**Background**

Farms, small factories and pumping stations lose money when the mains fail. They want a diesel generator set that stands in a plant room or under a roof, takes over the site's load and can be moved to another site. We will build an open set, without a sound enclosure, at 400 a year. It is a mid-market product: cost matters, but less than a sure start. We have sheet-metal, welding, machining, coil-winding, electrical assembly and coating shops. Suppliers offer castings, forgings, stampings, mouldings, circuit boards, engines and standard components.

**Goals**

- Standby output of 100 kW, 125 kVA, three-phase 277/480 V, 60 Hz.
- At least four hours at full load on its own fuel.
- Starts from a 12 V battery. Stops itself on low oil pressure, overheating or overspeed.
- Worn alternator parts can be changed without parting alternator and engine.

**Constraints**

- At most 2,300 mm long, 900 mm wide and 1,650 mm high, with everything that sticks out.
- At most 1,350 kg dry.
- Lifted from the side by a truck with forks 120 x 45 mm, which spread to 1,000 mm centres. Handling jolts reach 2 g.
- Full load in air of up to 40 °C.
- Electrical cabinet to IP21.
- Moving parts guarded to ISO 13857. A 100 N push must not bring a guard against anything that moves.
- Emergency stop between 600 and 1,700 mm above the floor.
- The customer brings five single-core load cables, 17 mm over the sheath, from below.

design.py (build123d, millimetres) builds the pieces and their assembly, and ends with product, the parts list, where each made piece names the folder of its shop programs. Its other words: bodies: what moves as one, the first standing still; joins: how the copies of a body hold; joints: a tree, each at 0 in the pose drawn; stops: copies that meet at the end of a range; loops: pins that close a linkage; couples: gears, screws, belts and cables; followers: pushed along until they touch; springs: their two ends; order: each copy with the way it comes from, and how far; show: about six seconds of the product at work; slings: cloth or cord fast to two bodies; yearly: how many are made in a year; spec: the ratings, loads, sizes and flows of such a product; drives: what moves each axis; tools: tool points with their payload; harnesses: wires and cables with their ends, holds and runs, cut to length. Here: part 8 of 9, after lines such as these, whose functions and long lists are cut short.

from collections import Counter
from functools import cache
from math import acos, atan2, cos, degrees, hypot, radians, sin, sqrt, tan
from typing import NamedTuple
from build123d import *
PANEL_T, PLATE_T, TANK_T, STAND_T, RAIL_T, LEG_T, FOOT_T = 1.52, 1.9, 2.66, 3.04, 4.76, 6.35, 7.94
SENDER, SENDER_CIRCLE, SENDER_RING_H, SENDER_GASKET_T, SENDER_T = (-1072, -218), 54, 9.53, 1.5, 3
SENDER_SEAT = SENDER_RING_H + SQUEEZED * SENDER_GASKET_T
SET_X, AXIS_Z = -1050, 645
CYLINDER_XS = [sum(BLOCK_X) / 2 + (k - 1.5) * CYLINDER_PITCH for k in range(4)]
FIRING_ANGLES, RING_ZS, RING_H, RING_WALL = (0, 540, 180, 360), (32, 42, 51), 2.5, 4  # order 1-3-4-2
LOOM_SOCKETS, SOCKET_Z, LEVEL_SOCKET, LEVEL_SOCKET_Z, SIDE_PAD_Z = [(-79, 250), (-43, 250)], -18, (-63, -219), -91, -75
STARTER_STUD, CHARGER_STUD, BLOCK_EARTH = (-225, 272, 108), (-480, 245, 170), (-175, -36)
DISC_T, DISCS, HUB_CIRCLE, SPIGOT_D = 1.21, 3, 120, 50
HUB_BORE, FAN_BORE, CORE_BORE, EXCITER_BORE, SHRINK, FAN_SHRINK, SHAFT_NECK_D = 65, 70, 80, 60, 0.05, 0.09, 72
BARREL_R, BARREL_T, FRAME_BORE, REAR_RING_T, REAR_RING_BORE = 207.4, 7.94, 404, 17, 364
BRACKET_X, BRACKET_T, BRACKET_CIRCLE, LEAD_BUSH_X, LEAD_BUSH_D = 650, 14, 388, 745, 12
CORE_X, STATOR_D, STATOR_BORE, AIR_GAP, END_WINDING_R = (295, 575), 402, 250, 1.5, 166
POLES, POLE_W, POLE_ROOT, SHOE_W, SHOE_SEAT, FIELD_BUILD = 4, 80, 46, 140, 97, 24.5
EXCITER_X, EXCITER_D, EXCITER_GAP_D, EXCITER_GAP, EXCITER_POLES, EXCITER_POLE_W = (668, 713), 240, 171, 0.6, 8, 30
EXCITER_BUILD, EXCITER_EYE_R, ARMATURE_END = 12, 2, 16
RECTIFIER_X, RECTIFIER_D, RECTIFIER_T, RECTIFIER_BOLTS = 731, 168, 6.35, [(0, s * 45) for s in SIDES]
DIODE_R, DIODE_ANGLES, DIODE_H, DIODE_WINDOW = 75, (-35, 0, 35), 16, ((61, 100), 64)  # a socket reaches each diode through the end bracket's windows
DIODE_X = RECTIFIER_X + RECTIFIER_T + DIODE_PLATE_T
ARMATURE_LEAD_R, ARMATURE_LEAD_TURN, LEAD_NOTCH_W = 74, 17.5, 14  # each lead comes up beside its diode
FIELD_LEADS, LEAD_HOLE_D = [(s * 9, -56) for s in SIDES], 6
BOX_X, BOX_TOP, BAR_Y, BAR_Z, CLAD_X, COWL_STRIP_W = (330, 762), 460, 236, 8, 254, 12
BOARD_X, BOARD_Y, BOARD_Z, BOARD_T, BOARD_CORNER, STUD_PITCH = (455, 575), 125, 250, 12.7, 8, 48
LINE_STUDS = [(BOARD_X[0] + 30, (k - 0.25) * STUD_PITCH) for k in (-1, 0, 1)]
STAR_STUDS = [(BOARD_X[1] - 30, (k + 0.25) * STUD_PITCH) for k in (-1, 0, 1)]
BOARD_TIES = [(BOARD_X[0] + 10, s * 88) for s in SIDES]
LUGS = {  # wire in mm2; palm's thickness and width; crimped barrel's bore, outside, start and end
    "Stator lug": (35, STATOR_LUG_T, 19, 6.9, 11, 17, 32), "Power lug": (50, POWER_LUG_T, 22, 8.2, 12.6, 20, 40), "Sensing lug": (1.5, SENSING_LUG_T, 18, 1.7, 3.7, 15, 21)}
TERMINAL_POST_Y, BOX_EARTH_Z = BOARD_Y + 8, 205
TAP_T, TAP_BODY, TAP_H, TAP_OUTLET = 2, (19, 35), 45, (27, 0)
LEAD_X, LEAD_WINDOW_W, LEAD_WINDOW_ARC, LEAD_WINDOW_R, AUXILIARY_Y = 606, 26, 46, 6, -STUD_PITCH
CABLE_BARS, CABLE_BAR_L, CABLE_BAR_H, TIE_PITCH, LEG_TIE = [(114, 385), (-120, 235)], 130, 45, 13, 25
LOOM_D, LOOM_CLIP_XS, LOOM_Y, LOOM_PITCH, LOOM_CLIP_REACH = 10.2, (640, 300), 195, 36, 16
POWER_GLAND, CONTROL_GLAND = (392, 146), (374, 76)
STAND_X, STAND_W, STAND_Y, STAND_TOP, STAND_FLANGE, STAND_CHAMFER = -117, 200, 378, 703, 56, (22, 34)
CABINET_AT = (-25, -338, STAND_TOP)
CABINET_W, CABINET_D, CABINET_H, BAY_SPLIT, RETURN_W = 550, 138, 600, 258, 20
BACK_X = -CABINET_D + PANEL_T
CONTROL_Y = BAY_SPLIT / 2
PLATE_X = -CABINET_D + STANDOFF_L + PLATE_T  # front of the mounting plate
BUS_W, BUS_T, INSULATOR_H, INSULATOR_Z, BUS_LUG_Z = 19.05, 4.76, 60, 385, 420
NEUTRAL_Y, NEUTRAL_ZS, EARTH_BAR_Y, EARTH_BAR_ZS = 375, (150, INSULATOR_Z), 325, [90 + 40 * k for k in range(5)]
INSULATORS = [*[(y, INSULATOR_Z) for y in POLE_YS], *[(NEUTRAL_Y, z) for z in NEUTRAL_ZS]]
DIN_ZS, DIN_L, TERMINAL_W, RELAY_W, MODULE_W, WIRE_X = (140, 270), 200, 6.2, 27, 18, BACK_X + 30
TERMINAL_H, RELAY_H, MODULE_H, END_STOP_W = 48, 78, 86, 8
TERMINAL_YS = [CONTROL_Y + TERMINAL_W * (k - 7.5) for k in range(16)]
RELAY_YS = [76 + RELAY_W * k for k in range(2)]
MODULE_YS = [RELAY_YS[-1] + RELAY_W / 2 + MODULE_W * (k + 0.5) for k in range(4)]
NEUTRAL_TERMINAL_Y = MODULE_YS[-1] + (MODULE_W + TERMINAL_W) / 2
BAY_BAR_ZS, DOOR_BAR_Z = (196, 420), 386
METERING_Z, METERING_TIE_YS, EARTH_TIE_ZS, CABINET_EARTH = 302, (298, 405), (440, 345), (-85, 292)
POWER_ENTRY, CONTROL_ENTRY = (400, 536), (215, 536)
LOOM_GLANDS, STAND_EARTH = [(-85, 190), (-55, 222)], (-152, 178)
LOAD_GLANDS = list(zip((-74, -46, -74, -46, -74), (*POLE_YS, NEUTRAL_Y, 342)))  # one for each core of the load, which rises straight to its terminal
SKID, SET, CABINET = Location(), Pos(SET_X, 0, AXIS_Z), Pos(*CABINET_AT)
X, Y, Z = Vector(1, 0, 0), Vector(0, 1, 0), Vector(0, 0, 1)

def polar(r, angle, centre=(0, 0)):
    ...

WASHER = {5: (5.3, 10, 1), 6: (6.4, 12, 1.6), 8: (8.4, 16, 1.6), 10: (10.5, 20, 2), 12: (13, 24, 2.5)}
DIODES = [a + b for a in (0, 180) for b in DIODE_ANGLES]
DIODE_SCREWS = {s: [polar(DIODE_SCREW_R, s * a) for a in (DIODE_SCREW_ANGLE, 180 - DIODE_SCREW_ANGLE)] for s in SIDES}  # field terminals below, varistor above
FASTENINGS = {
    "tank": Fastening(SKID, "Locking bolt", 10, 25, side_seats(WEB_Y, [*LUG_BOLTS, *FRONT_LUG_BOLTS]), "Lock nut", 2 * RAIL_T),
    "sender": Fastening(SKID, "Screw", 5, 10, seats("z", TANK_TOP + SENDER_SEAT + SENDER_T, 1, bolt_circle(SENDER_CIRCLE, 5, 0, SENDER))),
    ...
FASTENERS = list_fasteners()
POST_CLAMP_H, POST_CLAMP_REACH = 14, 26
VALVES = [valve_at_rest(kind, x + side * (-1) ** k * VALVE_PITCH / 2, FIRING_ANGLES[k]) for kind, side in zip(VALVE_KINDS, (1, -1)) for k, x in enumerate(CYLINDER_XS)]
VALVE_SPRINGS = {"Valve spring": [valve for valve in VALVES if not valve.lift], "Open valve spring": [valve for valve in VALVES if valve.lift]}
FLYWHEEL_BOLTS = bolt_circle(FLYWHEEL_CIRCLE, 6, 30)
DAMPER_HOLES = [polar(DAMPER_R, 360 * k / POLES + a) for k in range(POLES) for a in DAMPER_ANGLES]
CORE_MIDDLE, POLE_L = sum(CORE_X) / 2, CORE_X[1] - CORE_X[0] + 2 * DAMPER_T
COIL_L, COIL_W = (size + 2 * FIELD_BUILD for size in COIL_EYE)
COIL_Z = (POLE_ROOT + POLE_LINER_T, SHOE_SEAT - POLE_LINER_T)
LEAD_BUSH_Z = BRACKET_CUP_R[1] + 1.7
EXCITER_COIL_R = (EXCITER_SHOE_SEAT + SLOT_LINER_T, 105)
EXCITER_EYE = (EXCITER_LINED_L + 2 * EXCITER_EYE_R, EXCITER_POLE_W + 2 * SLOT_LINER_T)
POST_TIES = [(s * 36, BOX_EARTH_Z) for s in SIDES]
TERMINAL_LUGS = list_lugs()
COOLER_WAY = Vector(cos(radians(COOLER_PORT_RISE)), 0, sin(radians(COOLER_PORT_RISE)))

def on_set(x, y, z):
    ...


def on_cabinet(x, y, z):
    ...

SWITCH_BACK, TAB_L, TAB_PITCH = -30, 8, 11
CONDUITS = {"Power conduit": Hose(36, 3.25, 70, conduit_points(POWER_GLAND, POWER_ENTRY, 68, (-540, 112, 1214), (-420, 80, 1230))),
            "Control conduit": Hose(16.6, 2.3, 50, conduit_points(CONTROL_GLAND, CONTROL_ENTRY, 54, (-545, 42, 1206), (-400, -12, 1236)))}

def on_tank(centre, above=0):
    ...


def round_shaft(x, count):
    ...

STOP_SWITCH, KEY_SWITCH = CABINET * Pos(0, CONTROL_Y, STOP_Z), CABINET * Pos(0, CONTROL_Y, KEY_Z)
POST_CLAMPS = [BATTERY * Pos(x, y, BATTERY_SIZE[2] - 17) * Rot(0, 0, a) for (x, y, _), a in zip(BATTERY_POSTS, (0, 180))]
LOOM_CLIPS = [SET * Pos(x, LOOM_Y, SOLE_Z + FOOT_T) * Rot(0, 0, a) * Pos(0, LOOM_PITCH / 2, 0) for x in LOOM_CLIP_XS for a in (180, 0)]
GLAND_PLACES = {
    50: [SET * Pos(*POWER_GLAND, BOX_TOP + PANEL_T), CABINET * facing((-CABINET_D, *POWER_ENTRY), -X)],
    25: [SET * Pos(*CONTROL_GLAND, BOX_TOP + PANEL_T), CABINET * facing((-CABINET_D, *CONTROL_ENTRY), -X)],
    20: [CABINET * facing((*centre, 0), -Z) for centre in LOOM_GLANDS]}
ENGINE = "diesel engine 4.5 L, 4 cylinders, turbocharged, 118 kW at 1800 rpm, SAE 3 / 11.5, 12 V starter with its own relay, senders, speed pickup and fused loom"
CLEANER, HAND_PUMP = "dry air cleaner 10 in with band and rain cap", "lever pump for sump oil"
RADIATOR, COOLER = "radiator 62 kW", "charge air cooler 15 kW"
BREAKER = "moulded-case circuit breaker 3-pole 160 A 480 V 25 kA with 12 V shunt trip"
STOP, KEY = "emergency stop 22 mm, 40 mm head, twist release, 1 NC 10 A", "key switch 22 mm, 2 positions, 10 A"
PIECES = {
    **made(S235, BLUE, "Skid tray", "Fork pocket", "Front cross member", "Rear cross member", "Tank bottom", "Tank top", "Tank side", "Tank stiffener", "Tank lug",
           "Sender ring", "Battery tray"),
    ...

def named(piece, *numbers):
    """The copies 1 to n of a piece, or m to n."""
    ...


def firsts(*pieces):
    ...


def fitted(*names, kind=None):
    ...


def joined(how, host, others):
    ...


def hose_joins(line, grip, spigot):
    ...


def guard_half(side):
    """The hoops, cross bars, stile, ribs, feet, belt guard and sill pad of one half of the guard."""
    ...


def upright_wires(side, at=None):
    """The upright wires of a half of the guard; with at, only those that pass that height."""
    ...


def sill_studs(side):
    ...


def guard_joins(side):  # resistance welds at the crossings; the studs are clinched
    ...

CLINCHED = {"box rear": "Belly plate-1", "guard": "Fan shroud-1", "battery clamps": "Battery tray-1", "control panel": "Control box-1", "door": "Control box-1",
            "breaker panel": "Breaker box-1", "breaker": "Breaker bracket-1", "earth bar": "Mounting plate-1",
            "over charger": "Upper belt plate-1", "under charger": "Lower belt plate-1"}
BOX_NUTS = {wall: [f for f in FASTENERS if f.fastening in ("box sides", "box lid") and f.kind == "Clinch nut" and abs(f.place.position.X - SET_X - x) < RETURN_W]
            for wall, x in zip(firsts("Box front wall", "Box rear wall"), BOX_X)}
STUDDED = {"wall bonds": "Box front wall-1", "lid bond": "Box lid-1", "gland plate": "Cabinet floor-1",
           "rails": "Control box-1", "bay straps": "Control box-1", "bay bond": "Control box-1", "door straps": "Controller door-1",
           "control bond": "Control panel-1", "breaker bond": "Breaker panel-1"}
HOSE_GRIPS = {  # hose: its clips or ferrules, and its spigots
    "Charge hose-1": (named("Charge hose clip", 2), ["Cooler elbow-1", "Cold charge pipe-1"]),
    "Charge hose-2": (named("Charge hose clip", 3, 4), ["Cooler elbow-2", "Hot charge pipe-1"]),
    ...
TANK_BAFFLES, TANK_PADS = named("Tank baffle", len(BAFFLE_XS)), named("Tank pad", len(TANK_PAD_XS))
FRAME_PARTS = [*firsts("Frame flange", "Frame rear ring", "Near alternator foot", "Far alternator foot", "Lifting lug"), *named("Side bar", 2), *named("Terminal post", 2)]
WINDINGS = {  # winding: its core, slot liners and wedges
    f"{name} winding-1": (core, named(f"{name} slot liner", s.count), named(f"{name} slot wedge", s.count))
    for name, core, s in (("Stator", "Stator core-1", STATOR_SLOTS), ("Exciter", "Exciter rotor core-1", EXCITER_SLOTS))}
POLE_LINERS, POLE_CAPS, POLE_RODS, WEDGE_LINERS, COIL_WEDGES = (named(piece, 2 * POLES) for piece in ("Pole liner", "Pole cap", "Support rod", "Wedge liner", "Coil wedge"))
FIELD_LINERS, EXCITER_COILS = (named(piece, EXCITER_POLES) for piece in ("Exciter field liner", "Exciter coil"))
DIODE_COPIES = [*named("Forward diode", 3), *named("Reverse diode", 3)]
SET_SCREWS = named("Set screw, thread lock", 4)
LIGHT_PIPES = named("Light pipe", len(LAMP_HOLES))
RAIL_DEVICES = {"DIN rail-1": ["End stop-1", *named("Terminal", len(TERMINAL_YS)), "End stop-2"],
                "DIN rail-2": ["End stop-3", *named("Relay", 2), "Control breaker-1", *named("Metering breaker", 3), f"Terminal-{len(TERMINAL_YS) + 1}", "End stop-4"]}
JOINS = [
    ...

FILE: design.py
    *[join for winding, (core, liners, wedges) in WINDINGS.items() for join in joined("glue", core, [*liners, *wedges]) + joined("glue", winding, liners)],
    *joined("weld", "Frame barrel-1", FRAME_PARTS), ["Lifting lug-2", "Frame rear ring-1", "weld"],
    *joined("weld", "Belly plate-1", firsts("Near alternator foot", "Far alternator foot")),
    ["Stator core-1", "Frame barrel-1", "press"], ["Exciter stator core-1", "End bracket-1", "press"],
    ["Bearing O-ring-1", "Bearing outer ring-1", "press"],  # squeezed in its groove: the ring can float but not spin
    ["Lead bush-1", "End bracket-1", "press"],
    *joined("weld", "Box front wall-1", named("Cable bar", len(CABLE_BARS))), ["Cowl strip-1", "Front cowl-1", "weld"],  # spot welds
    *joined("press", "Box front wall-1", named("Standoff", 4)),  # clinched
    *joined("glue", "Heat bar-1", firsts("Box front wall", "Thermal pad")),  # heat-conducting epoxy; the pad is self-adhesive
    ["Fan ring-1", "Fan shroud-1", "weld"], *guard_joins(-1), *guard_joins(1),
    ["Charge flange-1", "Cold charge pipe-1", "weld"], ["Charge flange-2", "Hot charge pipe-1", "weld"],
    ["Pipe bead-1", "Cold charge pipe-1", "solder"], ["Pipe bead-2", "Hot charge pipe-1", "solder"],  # brazed by torch
    *[join for line, ends in HOSE_GRIPS.items() for grip, spigot in zip(*ends) for join in hose_joins(line, grip, spigot)],
    *[["Hose tie-1", line, "tie"] for line in firsts("Feed hose", "Return hose")],
    *joined("weld", "Stand shelf-1", named("Stand leg", 2)),
    *[[plate, box, "weld"] for plate in firsts("Cabinet floor", "Cabinet roof") for box in firsts("Control box", "Breaker box")],
    ["Breaker bracket-1", "Mounting plate-1", "weld"],  # spot welds
    *joined("press", "Breaker box-1", named("Standoff", 5, 8)), *joined("press", "Control box-1", named("Stop stud", 2)),  # clinched
    ["Blanking plug-1", "Control box-1", "snap"], ["Post cover-1", "Plus post clamp-1", "snap"],
    *[[f"Gland plug-{k}", f"Load gland-{k}", "press"] for k in range(1, len(LOAD_GLANDS) + 1)],  # gripped by the gland's seal
    *joined("clamp", "Battery-1", firsts("Plus post clamp", "Minus post clamp")),
    ["Battery mat-1", "Battery tray-1", "glue"], *joined("glue", "Controller door-1", firsts("Door seal", "Bezel gasket")),  # self-adhesive
    ["Display window-1", "Controller bezel-1", "glue"], ["Display-1", "Controller board-1", "solder"], *joined("press", "Controller bezel-1", LIGHT_PIPES),
    *[[f"Current transformer-{k}", f"Line bar-{k}", "clamp"] for k in (1, 2, 3)],
    *[join for rail, devices in RAIL_DEVICES.items() for join in joined("clamp", rail, devices)],  # by their sprung catches
    *joined("weld", "Control box-1", named("Cable bar", 3, 4)), ["Cable bar-5", "Controller door-1", "weld"],  # spot welds
    *[join for name, sheet in CLINCHED.items() for join in joined("press", sheet, fitted(name, kind="Clinch nut"))],  # clinched
    *[[nut.copy, wall, "press"] for wall, nuts in BOX_NUTS.items() for nut in nuts],  # clinched
    *[join for name, sheet in STUDDED.items() for join in joined("press", sheet, fitted(name, kind="Stud"))],  # clinched
]


# ---------------------------------------------------------------- Order of assembly

def put(what, *moves):
    """One step; the moves lead from the piece's place outward."""
    step = {"put": [what] if isinstance(what, str) else list(what)}
    if len(moves) == 1:
        return step | {"from": list(moves[0].normalized()), "travel": moves[0].length}
    return step | ({"path": [list(move) for move in moves]} if moves else {})


def each(what, *moves):
    return [put(copy, *moves) for copy in what]


def from_sides(near, far, travel):
    return [put(near, Y * -travel), put(far, Y * travel)]


def in_place(what, how):
    return {"put": [what] if isinstance(what, str) else what, "in_place": how}


def group(name, steps, *moves):
    return [{"group": name, "steps": steps}, put(f"@{name}", *moves)]


def fasten(*names, kinds=("Washer", "Lock washer", "Bolt", "Locking bolt", "Cap screw", "Screw", "Tapping screw", "Spring washer", "Nut", "Lock nut"), heads=(), nuts=(), side=0):
    """The steps that fit these fastenings, one for each kind and way. heads and nuts: further moves out of a hollow, or a function that gives them.
    With side, only those on that side of the shaft."""
    steps = {}
    for name in names:
        for f in FASTENERS:
            if f.fastening == name and f.kind in kinds and side * f.place.position.Y >= 0:
                is_nut = f.kind in ("Spring washer", "Nut", "Lock nut")
                onward = nuts if is_nut else heads
                onward = onward(f.place.position) if callable(onward) else onward
                travel = 26 if is_nut and onward else f.sizes[-1] + (6 if f.kind == "Locking bolt" else 8)
                moves = tuple(tuple(round(v, 3) + 0 for v in move) for move in (f.place.z_axis.direction * travel, *onward))
                steps.setdefault((name, f.kind, moves), put([], *map(Vector, moves)))["put"].append(f.copy)
    return list(steps.values())


def sideways(travel):
    return lambda at: [Y * (travel if at.Y > 0 else -travel)]


def under_door(at):
    beside_strap = Y * (17 if at.Y > CABINET_AT[1] + CONTROL_Y else -17)
    return [X * 34, beside_strap, Z * -330, -beside_strap, X * 160]


def from_shaft(travel, *first):
    return lambda at: [*first, Vector(0, at.Y, at.Z - AXIS_Z).normalized() * travel]


def press_nuts(*names):
    return fasten(*names, kinds=("Clinch nut",))


def box_wall_steps(wall):
    return [put(wall), *[put(nut.copy, nut.place.z_axis.direction * 13) for nut in BOX_NUTS[wall]]]


def press_studs(*names):
    return [put(fitted(name, kind="Stud"), FASTENINGS[name].seats[0].z_axis.direction * 20) for name in names]


def gland_steps(d, k, *onward):
    way = GLAND_PLACES[d][k - 1].z_axis.direction
    return [put(f"Gland M{d}-{k}", way * 30), put(f"Gland nut M{d}-{k}", way * -20, *onward)]


def winding_steps(winding, travel):
    core, liners, wedges = WINDINGS[winding]
    return [put(core), put(liners, X * travel), in_place(winding, "wound"), put(wedges, X * travel)]


def guard_steps(side):
    (hoop, *hoops), bars, stile, ribs, feet, rim, sill = guard_half(side)
    return [put(hoop), put(upright_wires(side), X * 30), put(bars, X * -30), put(stile, X * -30), put(ribs, X * -30), put(hoops, X * -120), put(feet, X * -120),
            put(rim, X * 30), *group(f"{sill} with studs", [put(sill), put(sill_studs(side), Z * 20)], Z * -30)]


def lug_step(harness):
    return put([lug.copy for (owner, _), lug in TERMINAL_LUGS.items() if owner == harness], Z * 45, Y * -350)

def unit(what):
    counts = {**dict.fromkeys(("Connecting rod", "Rod cap", "Rod shells", "Piston", "Piston pin", "Injector", "Inlet valve", "Exhaust valve"), len(CYLINDER_XS)),
              "Piston ring": len(CYLINDER_XS) * len(RING_ZS), "Flywheel bolt": len(FLYWHEEL_BOLTS), "Main cap": 3, "Main shells": 3, "End main cap": 2, "End main shells": 2, "Crank seal": 2,
              **dict.fromkeys(("Push rod", "Rocker"), len(VALVES)), **{name: len(valves) for name, valves in VALVE_SPRINGS.items()}, "Cooler elbow": 2, "Element pad": 2}
    return [copy for name, piece in PIECES.items() if piece.get("bought") == what for copy in named(name, counts.get(name, 1))]


SKID_STEPS = [
    put("Skid tray-1"), put(named("Fork pocket", 2), Z * -300), put(TANK_PADS, Z * 300),
    *group("tank", [
        put("Tank bottom-1"), put("Tank socket-4", Z * -40), put(TANK_BAFFLES, Z * 200),
        *group("tank top", [
            put("Tank top-1"), put([*named("Tank socket", 3), *firsts("Filler neck", "Sender ring", "Tank stiffener")], Z * 60), put(named("Dip tube", 3), Z * -200)], Z * 250),
        *from_sides("Tank side-1", "Tank side-2", 60),  # the baffles are welded through the open sides
        put(named("Tank lug", 2), X * 80), put(named("Tank lug", 3, 4), X * -80)], Z * 300),
    *fasten("tank", "earth"), *each(["Sealing washer-4", "Tank plug-2"], Z * -30), put(named("Sealing washer", 3), Z * 30),
    put("Sender gasket-1", Z * 60), put("Level sender-1", Z * 220), *fasten("sender"),
    put(["Filler cap-1", "Tank plug-1", *named("Hose tail", 2)], Z * 60),
    *group("front member", [put("Front cross member-1"), put(named("Vibration mount", 2), Z * 60), *fasten("front mounts", "bond")], Z * 150),
    *group("rear member", [put("Rear cross member-1"), put(named("Vibration mount", 3, 4), Z * 60), *fasten("rear mounts")], Z * 150),
    *fasten("members"),
    *group("engine", [
        put([copy for copy in unit(ENGINE) if copy != "Fan belt-1"]),  # the belt goes on after the charger's plate
        *group("upper belt plate", [put("Upper belt plate-1"), *press_nuts("over charger")], X * -6.5, Z * 400),
        *group("lower belt plate", [put("Lower belt plate-1"), *press_nuts("under charger")], X * -6.5, Z * -450), *fasten("belt plates"),
        put("Charger plate-1", X * -150), *fasten("over charger", "under charger"), in_place("Fan belt-1", "wound"),
        in_place("Loom sleeve-1", "wound"), put("Manifold shield-1", X * 40, Y * 250), *fasten("manifold shield"),
        *group("near leg", [put("Near engine leg-1"), put("Engine sole-1", Z * -30)], Y * -30, Z * -300),
        *group("far leg", [put("Far engine leg-1"), put("Engine sole-2", Z * -30)], Y * 30, Z * -300),
        *fasten("engine legs", "block earth"), put("Cooling fan-1", X * -100), put("Heat guard-1", Y * 150), *fasten("fan", "heat guard")], Z * 300),
    *fasten("engine mounts", heads=sideways(250)),  # a screw jack carries the flywheel housing until the alternator is on its mounts
]

TERMINAL_STUDS = ("line studs", "star studs", "neutral stud")
ROTOR_STEPS = [
    put("Rotor shaft-1"), put(firsts("Core key", "Fan key"), Z * 40),
    *group("poles", [
        put("Rotor core-1"), put("Damper plate-1", X * -30), put("Damper plate-2", X * 30), put(named("Damper bar", len(DAMPER_HOLES)), X * 320),
        put(POLE_LINERS[::2], X * 320), put(POLE_LINERS[1::2], X * 320), put(POLE_CAPS[:POLES], X * -40), put(POLE_CAPS[POLES:], X * 40), put(POLE_RODS, X * 380),
        in_place(named("Field coil", POLES), "wound"),
        *[step for row in (WEDGE_LINERS, COIL_WEDGES) for step in (put(row[:POLES], X * -160), put(row[POLES:], X * 160))]], X * 560),
    put("Alternator fan-1", X * -260), put("Fan circlip-1", X * -200), put(firsts("Hub key", "Exciter key"), Z * 200), put("Drive hub-1", X * -130),
    *group("armature", winding_steps("Exciter winding-1", 90), X * 180), put("Exciter circlip-1", X * 110), put(named("Rectifier spacer", 2), X * 110),
    *group("rectifier", [
        put("Rectifier disc-1"),
        *[step for k in (1, 2) for step in group(f"diodes {k}", [
            put(f"Diode plate-{k}"), put(DIODE_COPIES[3 * k - 3:3 * k], X * 30)], X * 40)],
        put("Varistor-1", X * 40), *fasten("varistor", "field terminals")], X * 110),
    *fasten("rectifier", kinds=("Washer", "Bolt")), *fasten("rectifier", kinds=("Lock nut",), nuts=from_shaft(150, X * -6)),
    put(firsts("Bearing inner ring", "Bearing outer ring"), X * 50), put("Bearing circlip-1", X * 30),
    *each([*reversed(named("Drive disc", DISCS)), "Disc clamp ring-1"], X * -30), *fasten("hub")]

ALTERNATOR_STEPS = [
    *group("alternator", [  # built and tested as a unit; shims in the air gap carry the rotor's free end until it is coupled
        put("Frame barrel-1"), put("Frame flange-1", X * -40), put("Frame rear ring-1", X * 40),
        put(firsts("Near alternator foot", "Far alternator foot"), Z * -150), put("Belly plate-1", Z * -150),
        *from_sides("Side bar-1", "Side bar-2", 80), put([*named("Lifting lug", 2), *named("Terminal post", 2)], Z * 150),
        *press_nuts("box rear"), *fasten("box earth", nuts=[Y * -26, Z * 100]), *group("stator", winding_steps("Stator winding-1", 360), X * -450),
        put([*SET_SCREWS[2:], "Lead grommet-1"], Z * 100), put("Fan housing-1", X * -100), *fasten("frame", heads=from_shaft(90)),
        *group("rotor", ROTOR_STEPS, X * -900),
        *group("end bracket", [
            put("End bracket-1"), put("Bearing O-ring-1", X * -160), put("Lead bush-1", Z * 100),
            *group("exciter field", [put("Exciter stator core-1"), put(named("Exciter magnet", 2), X * 60), put("Exciter end sheet-1", X * -30), put("Exciter end sheet-2", X * 30),
                                     put(FIELD_LINERS, X * 70), in_place(EXCITER_COILS, "wound")], X * -100),
            *from_sides(*SET_SCREWS[:2], 90)], X * 450),
        *fasten("end bracket"),
        *group("terminals", [put("Terminal board-1"), *fasten(*TERMINAL_STUDS), put(["Star link-1", *named("Stud spacer", len(LINE_STUDS))], Z * 60)], Z * 100),
        *fasten("terminal board"), lug_step("stator")], X * 80, Z * 600),
    *fasten("adaptor", heads=from_shaft(110)), *fasten("alternator mounts"),
    *fasten("discs", heads=lambda at: [X * 120, *sideways(250)(at)]),  # through the air outlets
    put(named("Loom clip", 4), Z * 30), *fasten("loom clips"),
    *from_sides("Outlet grille-1", "Outlet grille-2", 200), *fasten("outlet grilles"),
    *from_sides("Near lower panel-1", "Far lower panel-1", 300), *fasten("hems"),
    *from_sides("Inlet grille-1", "Inlet grille-2", 300), *fasten("inlet grilles"),
    *group("cowl", [put("Front cowl-1"), put("Cowl strip-1", X * -30)], Z * 600), put("Box side-2", Y * 200), *fasten("side bars", side=1),
    *group("front wall", [
        *box_wall_steps("Box front wall-1"), *press_studs("wall bonds"), put(named("Cable bar", len(CABLE_BARS)), X * 60), put(named("Standoff", 4), X * -30),
        *each(firsts("Heat bar", "Thermal pad", "Regulator board"), X * 60), *fasten("regulator", "wall bonds")], Z * 600),
    *group("rear wall", box_wall_steps("Box rear wall-1"), X * 350), *fasten("box sides", side=1), *fasten("box rear"), put("Rear cap-1", X * 350), *fasten("rear cap"),
]

COOLING_STEPS = [
    put(firsts("Near radiator post", "Far radiator post"), X * -100), *fasten("posts"),
    put("Radiator beam-1", X * -100), *fasten("beam ends", "beam back", nuts=[Z * -60]),
    *group("cooling pack", [
        put("Radiator-1"), *from_sides("Pack side-1", "Pack side-2", 80), *fasten("radiator sides"),
        put("Core guard-1", Z * 900), *fasten("core guard"), put(unit(COOLER), X * 200),
        *group("shroud", [put("Fan shroud-1"), put("Fan ring-1", X * 40), *press_nuts("guard"), *from_sides("Shroud side-1", "Shroud side-2", 40), *fasten("shroud")], X * 200),
        *fasten("cooler sides"), put("Radiator cap-1", Z * 60), put("Stay buffer-1", X * 30, Z * 100), put(named("Radiator bush", 2), Z * -20),
        put(named("Radiator bush", 3, 4), Z * 10, X * -60), put(named("Radiator spacer", 2), Z * -30)], X * -350),
    put(named("Radiator washer", 2), Z * 5, X * -100),
    *fasten("radiator feet", heads=[Z * -50, X * -100]), put("Radiator stay-1", Z * 400), *fasten("stay foot", "stay head", heads=[Y * -40, Z * 400]),
    *group("near guard", guard_steps(-1), Y * -450), *group("far guard", guard_steps(1), Y * 450),
    *fasten("guard"), put("Guard apron-1", Z * -40, X * -30, Y * -550), *fasten("apron"), put(named("Charge gasket", 2), Z * 100),
    *group("cold pipe", [put("Cold charge pipe-1"), put("Charge flange-1", Z * -30), put("Pipe bead-1", COOLER_WAY * -20)], Z * 400),
    *group("hot pipe", [put("Hot charge pipe-1"), put("Charge flange-2", Z * -30), put("Pipe bead-2", COOLER_WAY * -20)], Z * 400),
    *fasten("cold pipe", heads=[Z * 20, Y * -220]), *fasten("hot pipe"),
    *group("air cleaner", [put("Cleaner bracket-1"), put(unit(CLEANER), Z * 60), *fasten("cleaner band")], Z * 600), *fasten("cleaner bracket"),
    put(unit(HAND_PUMP), Y * -200), *fasten("oil pump"),
    *[step for line, (grips, _) in HOSE_GRIPS.items() for step in (in_place(line, "threaded"), {"put": grips, "along": line})],  # bent and pushed on
    in_place("Hose tie-1", "tied"),
]

CABINET_STEPS = [
    *group("stand", [put("Stand shelf-1"), *from_sides("Stand leg-1", "Stand leg-2", 100)], X * 250), *fasten("stand", heads=sideways(-100)),
    *group("cabinet", [
        put("Cabinet floor-1"), *press_studs("gland plate"),
        *group("control bay", [put("Control box-1"), *press_nuts("control panel", "door"), *from_sides("Stop stud-1", "Stop stud-2", 30),
                               *press_studs("rails", "bay straps", "bay bond"), put(named("Cable bar", 3, 4), X * 160), *fasten("bay earth", nuts=[Z * 30, X * 160])], Z * 50),
        *group("breaker bay", [put("Breaker box-1"), *press_nuts("breaker panel"), put(named("Standoff", 5, 8), X * -30)], Z * 20, Y * 320),
        put("Cabinet roof-1", Z * 30), put("Blanking plug-1", Y * -20), put("Grommet-1", Y * -60, X * 150),
        *from_sides("Cabinet brace-1", "Cabinet brace-2", 40), *fasten("braces", nuts=[X * 160]),
        *[step for d, k in ((50, 2), (25, 2), (20, 1), (20, 2)) for step in gland_steps(d, k, X * 160)],
        *group("gland plate", [put("Gland plate-1"), put(named("Load gland", len(LOAD_GLANDS)), Z * -30), put(named("Gland nut M25", 3, 2 + len(LOAD_GLANDS)), Z * 20),
                               put(named("Gland plug", len(LOAD_GLANDS)), Z * -40)], Z * 42, Y * -20, X * 160),
        *fasten("gland plate", nuts=[X * 160]),
        *group("switchgear", [
            put("Mounting plate-1"), *press_nuts("earth bar"),
            *group("breaker bracket", [put("Breaker bracket-1"), *press_nuts("breaker")], X * 60),
            put(unit(BREAKER), X * 60), *fasten("breaker"), put(named("Insulator", len(INSULATORS)), X * 200), *fasten("insulator feet"),
            *[step for k in (1, 2, 3) for step in group(f"pole {k}", [put(f"Line bar-{k}"), put(f"Current transformer-{k}", Z * 200)], X * 150)],
            put(firsts("Neutral bar", "Earth bar"), X * 200), *fasten("line terminals", "load terminals", "insulator heads", "earth bar"),
            *fasten("bus lugs", nuts=lambda at: [Z * 100 if at.Z > STAND_TOP + INSULATOR_Z else Y * -120]),
            put("Cover pillar-1", X * 60), *fasten("pillar foot")], X * 160),
        *fasten("mounting plate"),
        *[step for rail, devices in RAIL_DEVICES.items() for step in group(f"{rail} with devices", [put(rail), *each(devices, Y * DIN_L)], X * 160)],
        *fasten("rails", "bay bond"),
        *group("door", [
            put("Controller door-1"), *press_studs("door straps"), put("Cable bar-5", X * -60), *fasten("door earth", nuts=[Z * 60]),
            put("Door seal-1", X * -60), put(firsts("Bezel gasket", "Key legend"), X * 20),
            *group("controller", [
                put("Controller bezel-1"), put(["Display window-1", *LIGHT_PIPES], X * 20), put("Keypad-1", X * -30),
                *group("board", [put("Controller board-1"), put("Display-1", X * 20)], X * -30), *fasten("controller board")], X * 40),
            put("Controller back-1", X * -50), *fasten("controller back"), put(unit(KEY), X * 80), put("Switch nut-2", X * -60),
            put(named("Check strap", 2), X * -30), *fasten("door straps")], X * 160),
        *from_sides("Door pin-1", "Door pin-2", 60), in_place(named("Pin clip", 2), "opened"),  # sprung on from the side
        *fasten("bay straps", nuts=under_door),  # with the door open
        *fasten("door")], Z * 800),
    *fasten("brace feet", "stand earth", nuts=[Z * -40, Y * 60]), *fasten("cabinet earth", heads=[X * 160], nuts=[Z * -40]),
    *group("box lid", [put("Box lid-1"), *press_studs("lid bond"), *fasten("lid bond"), *gland_steps(50, 1), *gland_steps(25, 1)], Z * 400), *fasten("box lid"),
    *map(lug_step, ("power", "regulator", "metering", "regulator taps", "metering taps")), in_place(firsts("Power conduit", "Control conduit"), "threaded"),
    *fasten(*TERMINAL_STUDS, kinds=("Conical washer", "Terminal nut"), heads=[Z * 30, Y * -350]),
    put("Box side-1", Z * -12, Y * -200), *fasten("side bars", "box sides", side=-1),
    *group("control panel", [
        put("Control panel-1"), *press_studs("control bond"), *fasten("control bond"), put("Stop legend-1", X * 20), put(unit(STOP), X * 80), put("Switch nut-1", X * -60)], X * 100),
    put("Bar cover-1", X * 80), *fasten("bar cover", "pillar head"),
    *group("breaker panel", [put("Breaker panel-1"), *press_studs("breaker bond"), *fasten("breaker bond")], X * 80), *fasten("control panel", "breaker panel"),
    *group("battery tray", [put("Battery tray-1"), *press_nuts("battery clamps"), put("Battery mat-1", Z * 40)], Z * 12, Y * 250),
    *fasten("battery tray", heads=[Z * 40, Y * 200], nuts=[Z * -60]),
    put("Battery-1", Z * 35, Y * 250), put(named("Battery clamp", 2), Z * 35, Y * 250), *fasten("battery clamps", heads=[Z * 40, Y * 200]),
    put(firsts("Plus post clamp", "Minus post clamp"), Z * 30, Y * 150), put("Post cover-1", Z * 40, Y * 150),
]


# ---------------------------------------------------------------- Wiring
# Stator, 277/480 V, 150 A: six leads of 35 mm2, studs, 50 mm2 in the power conduit, bars, current transformers, breaker 160 A, the customer's lugs.
# Excitation: auxiliary winding 55 V, regulator, exciter field 3 A; armature, six turning diodes, main field 33 A. The regulator senses at the studs, behind fuses of 2 A that feed nothing else.
# Battery, 12 V, 925 A cold: 50 mm2 to the starter and the block, some 400 A while it cranks; the charger gives back 45 A through 16 mm2.
# Control, 12 V, 10 A: from the engine's loom through the supply cable to terminal 1, control breaker, key, controller; on through the stop button to both relays.
# The starter's own relay, fuel solenoid, inlet heater relay and charger field: from relays and controller, in the supply cable.
# The inlet heater takes its current from the starter's battery stud, in the engine's own loom.
# Oil pressure, coolant heat, speed and fuel level: to the controller, in the screened sensor cable.
# Metering: phase voltages from taps of their own, fused at 6 A, through the control conduit and three breakers of 1 A; currents and the shunt trip through the wall between the bays.
# Earth, 16 mm2: engine to skid, alternator to stand, to its box's wall and lid and to the earth bar, from there to cabinet and neutral; 6 mm2 to the breaker's panel, 2.5 mm2 to the other and to the door.

def end(on, by, at, out, row, **more):
    return {"on": on, "by": by, "at": list(at), "out": list(out), "row": list(row), **more}


def lug(fastening, k, out, painted=False):
    """A ring terminal that lies on the work, under the washer and head of screw k of a fastening. On painted work the ribbed washer lies under it, and bites through."""
    f = FASTENINGS[fastening]
    seat = f.frame * f.seats[k] * Pos(0, 0, WASHER[f.d][2] * painted)
    return end(fitted(fastening, kind=f.kind)[k], f"ring M{f.d}", seat.position, out.normalized(), seat.z_axis.direction)


def stud_lug(fastening, k, out):
    """A ring terminal under the nut of bolt or stud k."""
    f = FASTENINGS[fastening]
    seat = f.frame * f.seats[k] * Pos(0, 0, -f.grip)
    return end(fitted(fastening, kind=f.kind)[k], f"ring M{f.d}", seat.position, out.normalized(), -seat.z_axis.direction)


def terminal_lug(harness, net):
    piece, copy, stud, place = TERMINAL_LUGS[harness, net]
    *_, barrel, _, reach = LUGS[piece]
    return end(stud, "ring M10", spot(place, reach, 0, barrel / 2), place.x_axis.direction, Z, drawn=copy)


def hold(at, along, **more):
    return {"at": list(at), "along": list(along), **more}


def run(*way, **more):
    return {"via": [step if isinstance(step, (str, int)) else list(step) for step in way], **more}


def spot(frame, x, y, z):
    return (frame * Pos(x, y, z)).position


def single_wires(name, after, wires, **more):
    """Wires that each take a way of their own. A wire is its net, kind and amps, an end, its lengths, points and holds, and the other end."""
    harness = {"name": name, "after": after, "ends": {}, "holds": {}, "runs": [], "wires": []}
    for k, (net, kind, amps, first, *way, last) in enumerate(wires, 1):
        holds = {f"hold {k}-{n}": step for n, step in enumerate(way) if isinstance(step, dict)}
        harness["ends"] |= {f"start {k}": first, f"end {k}": last}
        harness["holds"] |= holds
        harness["runs"].append(run(f"start {k}", *[f"hold {k}-{n}" if isinstance(step, dict) else step for n, step in enumerate(way)], f"end {k}", **more))
        harness["wires"].append([net, f"start {k}.1", f"end {k}.1", kind, amps])
    return harness


def through_grommet(y, **more):
    """A lead's root on the end winding, its length up to the grommet, and its hold there."""
    root, middle = (sqrt(r ** 2 - y ** 2) for r in (END_WINDING_R, BARREL_R - BARREL_T / 2))
    return end("Stator winding-1", "lead", on_set(LEAD_X, y, root), Z, X, **more), round(middle - root), hold(on_set(LEAD_X, y, middle), Z, by="Lead grommet-1")


def stator_leads():
    """The line leads pass over the star link, lifted clear by the spacers under their lugs."""
    kind = "35 mm2 black silicone 600 V"
    lines = [(f"L{k}", kind, 150, *through_grommet(y), 151, terminal_lug("stator", f"L{k}")) for k, (_, y) in enumerate(LINE_STUDS, 1)]
    stars = [("N", kind, 150, *through_grommet(y), length, terminal_lug("stator", f"N{k}")) for k, ((_, y), length) in enumerate(zip(STAR_STUDS, (103, 100, 110)), 1)]
    return single_wires("Stator leads", "Stator lug-1", lines + stars)


def rotor_leads():
    """Each phase of the armature goes to a diode on either plate; the plates feed the four field coils in series."""
    kind, poles, face, on_neck = "4 mm2 white PTFE", round_shaft(0, POLES), CORE_MIDDLE + COIL_L / 2, SHAFT_NECK_D / 2 + 1.8

    def coil(k, side):
        return end(f"Field coil-{k + 1}", "solder", spot(poles[k], face, 6 * side, COIL_Z[0] + 2.5), X, Y)

    def banded(x, angle, along):
        frame = SET * Rot(angle, 0, 0)
        return hold(spot(frame, x, 0, on_neck), spot(frame, *along.normalized()) - frame.position, by="tape", on="Rotor shaft-1")

    def to_diode(k):
        frame = SET * Rot(DIODES[k], 0, 0)
        return ("UVW"[k % 3], kind, 19, end("Exciter winding-1", "lead", spot(frame, EXCITER_X[1] + ARMATURE_END, *polar(ARMATURE_LEAD_R, ARMATURE_LEAD_TURN)), X, Y), 39,
                end(DIODE_COPIES[k], "solder", spot(frame, DIODE_X + DIODE_H - 3, DIODE_R, 1.75), frame.z_axis.direction, X))

    def through_core(k, length):
        hole, screw = FIELD_LEADS[1 - k], DIODE_SCREWS[-1][k]
        return lug("field terminals", k, Vector(0, *hole) - Vector(0, *screw)), length, *[on_set(x, *hole) for x in (RECTIFIER_X + 3, EXCITER_X[1], EXCITER_X[0])]

    return single_wires("Rotor leads", "Bearing circlip-1", [
        *map(to_diode, range(len(DIODES))),
        ("MAIN+", kind, 33, *through_core(0, 135), banded(638, 225, -X - Y), 46, coil(3, 1)),
        *[(f"POLE{k + 1}", kind, 33, coil(k, -1), 39, banded(face + 14, 90 * k + 45, -Y), 39, coil((k + 1) % POLES, 1)) for k in (3, 0, 1)],
        ("MAIN-", kind, 33, *through_core(1, 125), banded(638, 180, -X), 34, coil(2, -1))])


def exciter_coil_lead(k, side):
    return end(f"Exciter coil-{k + 1}", "lead", spot(round_shaft(sum(EXCITER_X) / 2, EXCITER_POLES)[k], EXCITER_EYE[0] / 2 + EXCITER_BUILD, 12 * side, EXCITER_COIL_R[1] - 3), X, Y)


def stud_senses(harness):
    """The three lines behind their fuses, and the star point."""
    taps = {net: tap for (owner, net), tap in TERMINAL_LUGS.items() if owner == f"{harness} taps"}
    return {net: end(tap.copy, "ferrule", spot(tap.place, *TAP_OUTLET, TAP_H), Z, X) for net, tap in taps.items()} | {"N": terminal_lug(harness, "N")}


def regulator_end(ref):
    return {"board": "Regulator board-1", "ref": ref, "out": list(-Z), "fitted_in_place": True}


def on_near_post(off):
    return {name: hold(on_set(sum(BOARD_X) / 2 + x, off - TERMINAL_POST_Y, z), X, tie="Terminal post-1") for name, (x, z) in zip(("front tie", "rear tie"), POST_TIES)}


def on_terminal_board(k):
    return hold(on_set(BOARD_X[0] + 3, BOARD_TIES[k][1], BOARD_Z + BOARD_T + 4), Y, tie="Terminal board-1")


def on_box_bar(k, place, d):
    y, z = CABLE_BARS[k - 1]
    return hold(on_set(BOX_X[0] + PANEL_T + CABLE_BAR_H + d / 2, y + TIE_PITCH * place, z), Z, tie=f"Cable bar-{k}")


def rail_end(on, rail, height, side, ys):
    """Ferrules in the terminals of devices on a rail, from below (-1) or above (1)."""
    z = DIN_ZS[rail] + side * height / 2
    return end(on, "ferrule", on_cabinet(WIRE_X, (min(ys) + max(ys)) / 2, z), Z * side, Y, pins={str(k): list(on_cabinet(WIRE_X, y, z)) for k, y in enumerate(ys, 1)})


def on_bay_bar(k, place, d):
    return hold(on_cabinet(BACK_X + CABLE_BAR_H + d / 2, CONTROL_Y + TIE_PITCH * place, BAY_BAR_ZS[k]), Z, tie=f"Cable bar-{k + 3}")


def on_door_bar(place, d):
    """A tie round a bundle d across, so many holes from the bar's middle."""
    return hold(on_cabinet(-PANEL_T - CABLE_BAR_H - d / 2, CONTROL_Y + TIE_PITCH * place, DOOR_BAR_Z), Z, tie="Cable bar-5")


def door_loop(place, d):
    """The ties at both sides of the door's hinge."""
    return {"door": on_door_bar(place, d), "bay": on_bay_bar(0, place, d)}


def controller_end(ref):
    return {"board": "Controller board-1", "ref": ref, "out": list(-X), "fitted_in_place": True}


def switch_end(name, place):
    return end(name, "spade 6.3", spot(place, SWITCH_BACK - TAB_L, 0, 0), -X, Y, pitch=TAB_PITCH)


def relay_end(k, *contacts):
    return rail_end(f"Relay-{k}", 1, RELAY_H, -1, [RELAY_YS[k - 1] + TERMINAL_W * (RELAY_CONTACTS.index(contact) - 1.5) for contact in contacts])


def terminal_tops(*numbers):
    return rail_end(f"Terminal-{numbers[len(numbers) // 2]}", 0, TERMINAL_H, 1, [TERMINAL_YS[k - 1] for k in numbers])


def engine_cable(k, name, kind, size, cores, first_terminal, lengths, sag):
    """From the cabinet's terminals, through gland k and along the far foot, to socket k on the engine."""
    gland, socket = on_cabinet(*LOOM_GLANDS[k - 1], 0), on_set(*LOOM_SOCKETS[k - 1], SOCKET_Z)
    clips = {name: hold(LOOM_CLIPS[n - 1].position + Z * (1 + LOOM_D / 2), X, by=f"Loom clip-{n}") for name, n in (("rear clip", k), ("front clip", k + 2))}
    ys = TERMINAL_YS[first_terminal - 1:][:len(cores)]
    return {
        "name": name, "after": "Power conduit-1",
        "ends": {"rail": end(f"Terminal-{first_terminal + len(cores) // 2}", "ferrule", on_cabinet(WIRE_X, sum(ys) / len(ys), DIN_ZS[0] - TERMINAL_H / 2), -Z, Y, pitch=TERMINAL_W),
                 "jacket": {"by": "strip", "at": list(gland + Z * 24), "along": list(Z)},
                 "engine": end("Flywheel housing-1", "Deutsch 8", socket, -Z, X, keyed=f"key {'AB'[k - 1]}")},
        "holds": {"gland": hold(gland - Z * 16, Z, by=f"Gland M20-{k}"), **clips},
        "runs": [run("rail", lengths[0], "jacket"), run("jacket", 40, "gland"),
                 run("gland", lengths[1], *sag, "rear clip", 342, "front clip", lengths[2], socket + Vector(120, -20, -230), "engine", cover="grey sleeve")],
        "wires": [[net, f"rail.{pin}", f"jacket.{pin}", f"{size} mm2 {colour}", amps] for pin, (net, colour, amps) in enumerate(cores, 1)],
        "cables": [{"kind": kind, "d": LOOM_D, "from": "jacket", "to": "engine", "cores": [[net, str(pin), str(pin), colour, amps] for pin, (net, colour, amps) in enumerate(cores, 1)]}]}


RELAY_CONTACTS = (86, 85, 30, 87)  # DIN 72552; relay 1 cranks, relay 2 opens the fuel
SUPPLY_CORES = [("+12V", "red", 8), ("0V", "black", 2), ("CRANK", "violet", 1), ("FUEL", "white", 2), ("HEAT", "orange", 1), ("D+", "blue", 0.2), ("IGN", "brown", 1)]
SENSOR_CORES = [(net, colour, 0.05) for net, colour in zip(("OIL", "COOLANT", "SENDER_0V", "OIL_SWITCH", "SPEED_A", "SPEED_B", "LEVEL", "LEVEL_0V"),
                                                           ("white", "brown", "green", "yellow", "grey", "pink", "blue", "red"))]
PHASE_COLOURS = {"L1": "brown", "L2": "orange", "L3": "yellow", "N": "grey"}
SENSING_PINS = ("breakers.1", "breakers.2", "breakers.3", "terminal.1")
POWER_CORES = {"L1": (150, 290, 143), "L2": (150, 235, 160), "L3": (150, 200, 185), "N": (0, 200, 134)}  # amps, free lengths in the terminal box and in the breaker bay
AUXILIARY_ROOT, AUXILIARY_RISE, AUXILIARY_HOLD = through_grommet(AUXILIARY_Y, pitch=3.1)
POST_STUDS = [(place * Pos(POST_CLAMP_REACH, 0, POST_CLAMP_H)).position for place in POST_CLAMPS]

HARNESSES = [
    {"name": "Engine earth", "after": "Power conduit-1",
     "ends": {"skid": lug("bond", 0, -X), "engine": lug("engine legs", 3, -Z, painted=True)},
     "runs": [run("skid", 630, (-1740, -276, 300), (-1744, -268, 356), (-1742, -240, 384), (-1690, -150, 392), (-1560, -135, 385), (-1528, -190, 440),
                  (-1540, -226, 485), (-1590, -226, 515), "engine", dressed=True)],
     "wires": [["PE", "skid.1", "engine.1", "16 mm2 black flex"]]},
    {"name": "Alternator earth", "after": fitted("box rear")[-1],
     "ends": {"frame": lug("box rear", 0, Z), "stand": stud_lug("stand earth", 0, Y) | {"after": fitted("stand earth")[-1]}},
     "runs": [run("frame", 291, (-274, -102, 500), (-240, -115, 560), (-190, -85, 650), "stand", cover="grey braid", dressed=True)],
     "wires": [["PE", "frame.1", "stand.1", "16 mm2 green-yellow flex"]]},
    {"name": "Fuel level", "after": "Power conduit-1",
     "ends": {"sender": end("Level sender-1", "spade 6.3", on_tank(SENDER, SENDER_SEAT + 18).position, Z, X, pitch=20),
              "engine": end("Flywheel housing-1", "Superseal 2", on_set(*LEVEL_SOCKET, LEVEL_SOCKET_Z), -Z, X)},
     "runs": [run("sender", 249, (-1120, -220, 410), "engine", cover="sleeve")],
     "wires": [["LEVEL", "sender.1", "engine.1", "1 mm2 grey", 0.05], ["LEVEL_0V", "sender.2", "engine.2", "1 mm2 black", 0.05]]},
    engine_cable(1, "Supply cable", "7x1.5 cable", 1.5, SUPPLY_CORES, 1, (140, 598, 545), [(-112, -90, 560), (-210, 90, 425)]),
    engine_cable(2, "Sensor cable", "8x1 screened cable", 1, SENSOR_CORES, 9, (135, 604, 495), [(-96, -70, 545), (-202, 112, 415)]),
    {"name": "Battery plus", "after": "Plus post clamp-1",
     "ends": {"post": end("Plus post clamp-1", "ring M8", POST_STUDS[0], X, Z),
              "starter": end("Starter-1", "ring M8", on_set(*STARTER_STUD), Y, -X),
              "return": end("Starter-1", "ring M8", on_set(*STARTER_STUD) - X * 4, Z, -X),
              "charger": end("Charger-1", "ring M6", on_set(*CHARGER_STUD), Y, X)},
     "runs": [run("post", 355, (-1295, 335, 534), (-1280, 345, 700), "starter"), run("return", 310, (-1330, 285, 820), (-1480, 300, 815), "charger")],
     "wires": [["+12V", "post.1", "starter.1", "50 mm2 red flex", 45], ["+12V", "return.1", "charger.1", "16 mm2 red flex", 45]]},
    {"name": "Battery minus",
     "ends": {"post": end("Minus post clamp-1", "ring M8", POST_STUDS[1], -X, Z),
              "block": lug("block earth", 0, -Z)},
     "runs": [run("post", 275, (-1200, 290, 500), (-1225, 200, 520), "block")],
     "wires": [["0V", "post.1", "block.1", "50 mm2 black flex", 45]]},
    rotor_leads(),
    stator_leads(),
    single_wires("Exciter links", fitted("end bracket")[0], [(f"COIL{k + 1}", "1 mm2 white PTFE", 3, exciter_coil_lead(k, -1), 66, exciter_coil_lead(k + 1, 1)) for k in range(EXCITER_POLES - 1)]),
    {"name": "Regulator supply", "after": "@rear wall",
     "ends": {"regulator": regulator_end("J2"), "stator": AUXILIARY_ROOT},
     "holds": {"bar": on_box_bar(2, 1.5, 6), "grommet": AUXILIARY_HOLD, **on_near_post(3.2)},
     "runs": [run("regulator", 68, "bar"), run("bar", 130, "front tie", 72, "rear tie", cover="sleeve"), run("rear tie", 140, on_set(LEAD_X, -90, 225), "grommet", AUXILIARY_RISE, "stator")],
     "wires": [[f"Z{k}", f"stator.{k}", f"regulator.{k}", "1.5 mm2 white silicone 600 V", 3] for k in (1, 2)]},
    {"name": "Exciter field", "after": "@rear wall",
     "ends": {"regulator": regulator_end("J3"), "plus": exciter_coil_lead(0, 1), "minus": exciter_coil_lead(EXCITER_POLES - 1, -1)},
     "holds": {"bar": on_box_bar(2, 3.5, 4), "bush": hold(on_set(LEAD_BUSH_X, 0, LEAD_BUSH_Z - 4.5), Z, by="Lead bush-1"),
               "fork": hold(on_set(LEAD_BUSH_X, 2, LEAD_BUSH_Z - 21), Y - Z * 2), **on_near_post(-RAIL_T - 2.2)},
     "runs": [run("regulator", 68, "bar"), run("bar", 150, "front tie", 72, "rear tie", 280, on_set(BRACKET_X + 40, -60, 208), "bush", cover="sleeve"),
              run("bush", 17, "fork"), run("fork", 26, "plus"), run("fork", 78, "minus")],
     "wires": [["BUS", "regulator.1", "plus.1", "1 mm2 red PTFE", 3], ["FIELD", "regulator.2", "minus.1", "1 mm2 black PTFE", 3]]},
    {"name": "Regulator sensing", "after": "Power conduit-1",
     "ends": {"regulator": regulator_end("J1"), **stud_senses("regulator")},
     "holds": {"bar": on_box_bar(2, -3.5, 8), "board": on_terminal_board(0)},
     "runs": [run("regulator", 68, "bar"), run("bar", 150, on_set(410, -165, 215), "board", cover="sleeve"),
              *[run("board", length, net) for net, length in zip(PHASE_COLOURS, (125, 125, 155, 100))]],
     "wires": [[net.replace("N", "N>GND"), f"{net}.1", f"regulator.{pin}", f"1.5 mm2 {colour} silicone 600 V", 0.1] for (net, colour), pin in zip(PHASE_COLOURS.items(), (3, 2, 1, 4))]},
    {"name": "Voltage sensing", "after": "Control conduit-1",
     "ends": {"breakers": rail_end("Metering breaker-2", 1, MODULE_H, 1, MODULE_YS[1:]), "terminal": rail_end("Terminal-17", 1, TERMINAL_H, 1, [NEUTRAL_TERMINAL_Y]),
              **stud_senses("metering")},
     "holds": {"box bar": on_box_bar(1, -2.5, 8), "box": hold(on_set(*CONTROL_GLAND, BOX_TOP - 20), Z), "bay": hold(on_cabinet(20 - CABINET_D, *CONTROL_ENTRY), X),
               "bay bar": on_bay_bar(1, 3.5, 8), "board": on_terminal_board(1)},
     "runs": [*[run(net, length, "board") for net, length in zip(PHASE_COLOURS, (220, 175, 135, 120))], run("board", 170, "box bar", 57, "box", cover="sleeve"),
              run("box", 672, *CONDUITS["Control conduit"].points, "bay", dressed=True) | {"in": "Control conduit-1"},
              run("bay", 140, "bay bar", cover="sleeve"), run("bay bar", 110, "breakers"), run("bay bar", 130, "terminal")],
     "wires": [[net, f"{net}.1", pin, f"1.5 mm2 {colour} silicone 600 V", 0.1] for (net, colour), pin in zip(PHASE_COLOURS.items(), SENSING_PINS)]},
    {"name": "Power", "after": "Power conduit-1",
     "ends": {**{f"{net} stud": terminal_lug("power", net) for net in POWER_CORES}, **{f"{net} bar": lug("bus lugs", k, Z) for k, net in enumerate(POWER_CORES)},
              "PE stud": lug("box earth", 1, Z - X), "PE bar": lug("earth bar", 4, Z)},
     "holds": {"bar": on_box_bar(1, 2.5, 31), "box": hold(on_set(*POWER_GLAND, BOX_TOP - 25), Z), "bay": hold(on_cabinet(20 - CABINET_D, *POWER_ENTRY), X),
               **{f"tie {k}": hold(on_cabinet(PLATE_X + 4.2, EARTH_BAR_Y, z), Z, tie="Mounting plate-1") for k, z in enumerate(EARTH_TIE_ZS, 1)}},
     "runs": [run("bar", 50, "box", cover="ties"), run("box", 624, *CONDUITS["Power conduit"].points, "bay", dressed=True) | {"in": "Power conduit-1"},
              *[way for net, (*_, in_box, in_bay) in POWER_CORES.items() for way in (run(f"{net} stud", in_box, "bar"), run("bay", in_bay, f"{net} bar"))],
              run("PE stud", 235, "bar"), run("bay", 140, "tie 1", 96, "tie 2", 87, "PE bar")],
     "wires": [*[[net, f"{net} stud.1", f"{net} bar.1", f"50 mm2 {PHASE_COLOURS[net]} silicone 600 V", amps] for net, (amps, _, _) in POWER_CORES.items()],
               ["PE", "PE stud.1", "PE bar.1", "16 mm2 green-yellow flex"]]},
    single_wires("Box earths", "Power conduit-1", [
        ("PE", "16 mm2 green-yellow flex", 0, lug("box earth", 0, -X), 195, stud_lug("wall bonds", 0, -Z)),
        ("PE", "16 mm2 green-yellow flex", 0, stud_lug("wall bonds", 1, -Z), 330, stud_lug("lid bond", 0, X))]),
    single_wires("Cabinet earths", "Power conduit-1", [
        ("PE", "16 mm2 green-yellow flex", 0, lug("earth bar", 0, -Y - Z), 140, lug("cabinet earth", 0, X)),
        ("PE>N", "16 mm2 green-yellow flex", 0, lug("earth bar", 1, Z - Y), 148, lug("bus lugs", 5, -Y - Z))]),
    single_wires("Door earth", "Pin clip-1", [("PE", "2.5 mm2 green-yellow flex", 0, lug("bay earth", 0, -Z), 125, lug("door earth", 0, Y - Z))]),
    single_wires("Panel earths", "Power conduit-1", [
        ("PE", "2.5 mm2 green-yellow flex", 0, stud_lug("bay bond", 0, Z), 230, stud_lug("control bond", 0, Z)),
        ("PE", "6 mm2 green-yellow flex", 0, lug("earth bar", 3, -Y), 230, stud_lug("breaker bond", 0, Z))]),
    single_wires("Rail links", fitted("rails")[-1], [
        ("+12V", "1.5 mm2 red flex", 8, terminal_tops(1), 84, on_cabinet(WIRE_X - 14, RELAY_YS[1], BAY_BAR_ZS[0]), rail_end("Control breaker-1", 1, MODULE_H, -1, MODULE_YS[:1])),
        ("CRANK", "1.5 mm2 violet flex", 1, terminal_tops(3), 60, relay_end(1, 87)),
        ("FUEL", "1.5 mm2 white flex", 2, terminal_tops(4), 61, relay_end(2, 87))]),

    {"name": "Controller supply", "after": "Pin clip-1",
     "ends": {"controller": controller_end("J1"), "key": switch_end("Key switch-1", KEY_SWITCH), "breaker": rail_end("Control breaker-1", 1, MODULE_H, 1, MODULE_YS[:1]),
              "stop": switch_end("Stop switch-1", STOP_SWITCH), "crank": relay_end(1, 86, 85, 30), "fuel": relay_end(2, 86, 85, 30), "rail": terminal_tops(2, 5, 6, 7, 8)},
     "holds": {"door": on_door_bar(-3.5, 12), "bay": hold(on_cabinet(BACK_X + LEG_TIE, CONTROL_Y - CABLE_BAR_L / 2 - 6.5, BAY_BAR_ZS[0]), Z, tie="Cable bar-3")},
     "runs": [run("controller", 78, "door"), run("key", 120, on_cabinet(-80, CONTROL_Y - 20, DOOR_BAR_Z + 20), "door"), run("door", 258, on_cabinet(-60, 30, 290), "bay", cover="spiral"),
              run("bay", 290, on_cabinet(WIRE_X, 40, 170), on_cabinet(WIRE_X - 12, 40, DIN_ZS[1]), on_cabinet(WIRE_X, 60, 330), "breaker"),
              *[run("bay", length, on_cabinet(x, 70, BAY_BAR_ZS[0] - 20), name) for name, length, x in (("stop", 148, -80), ("crank", 85, WIRE_X), ("fuel", 95, WIRE_X), ("rail", 75, WIRE_X))]],
     "wires": [[net, one, other, f"{kind} flex", amps] for net, one, other, kind, amps in (
         ("BATTERY", "breaker.1", "key.1", "1.5 mm2 red", 8), ("IGN", "key.2", "controller.1", "1.5 mm2 brown", 2), ("IGN", "key.2", "stop.1", "1.5 mm2 brown", 5),
         ("IGN", "stop.1", "rail.4", "1.5 mm2 brown", 1), ("SAFE", "stop.2", "crank.3", "1.5 mm2 pink", 1.5), ("SAFE", "stop.2", "fuel.3", "1.5 mm2 pink", 2),
         ("SAFE", "crank.3", "controller.3", "1 mm2 pink", 0.3), ("0V>GND", "rail.1", "controller.2", "1 mm2 black", 2),
         ("FUEL_COIL", "controller.4", "fuel.1", "1 mm2 white", 0.15), ("GND", "controller.5", "fuel.2", "1 mm2 black", 0.15),
         ("CRANK_COIL", "controller.6", "crank.1", "1 mm2 violet", 0.15), ("GND", "controller.7", "crank.2", "1 mm2 black", 0.15),
         ("HEAT", "controller.8", "rail.2", "1 mm2 orange", 1), ("D+", "controller.9", "rail.3", "1 mm2 blue", 0.2), ("REMOTE", "controller.10", "rail.5", "1 mm2 grey", 0.01))]},
    {"name": "Controller senders", "after": "Pin clip-1",
     "ends": {"controller": controller_end("J2"), "rail": terminal_tops(*range(9, 17))},
     "holds": door_loop(-1.5, 8),
     "runs": [run("controller", 82, "door"), run("door", 250, "bay", cover="spiral"), run("bay", 65, "rail")],
     "wires": [[net + ">GND" * (pin in (3, 6, 8)), f"rail.{pin}", f"controller.{pin}", f"0.5 mm2 {colour} flex", amps] for pin, (net, colour, amps) in enumerate(SENSOR_CORES, 1)]},
    {"name": "Controller voltages", "after": "Pin clip-1",
     "ends": {"controller": controller_end("J4"), "breakers": rail_end("Metering breaker-2", 1, MODULE_H, -1, MODULE_YS[1:]),
              "terminal": rail_end("Terminal-17", 1, TERMINAL_H, -1, [NEUTRAL_TERMINAL_Y])},
     "holds": door_loop(2.5, 8),
     "runs": [run("controller", 180, "door", 260, "bay", cover="spiral"), run("bay", 35, "breakers"), run("bay", 70, "terminal")],
     "wires": [[net, pin, f"controller.{2 * k + 1}", f"1.5 mm2 {colour} silicone 600 V", 0.1] for k, ((net, colour), pin) in enumerate(zip(PHASE_COLOURS.items(), SENSING_PINS))]},
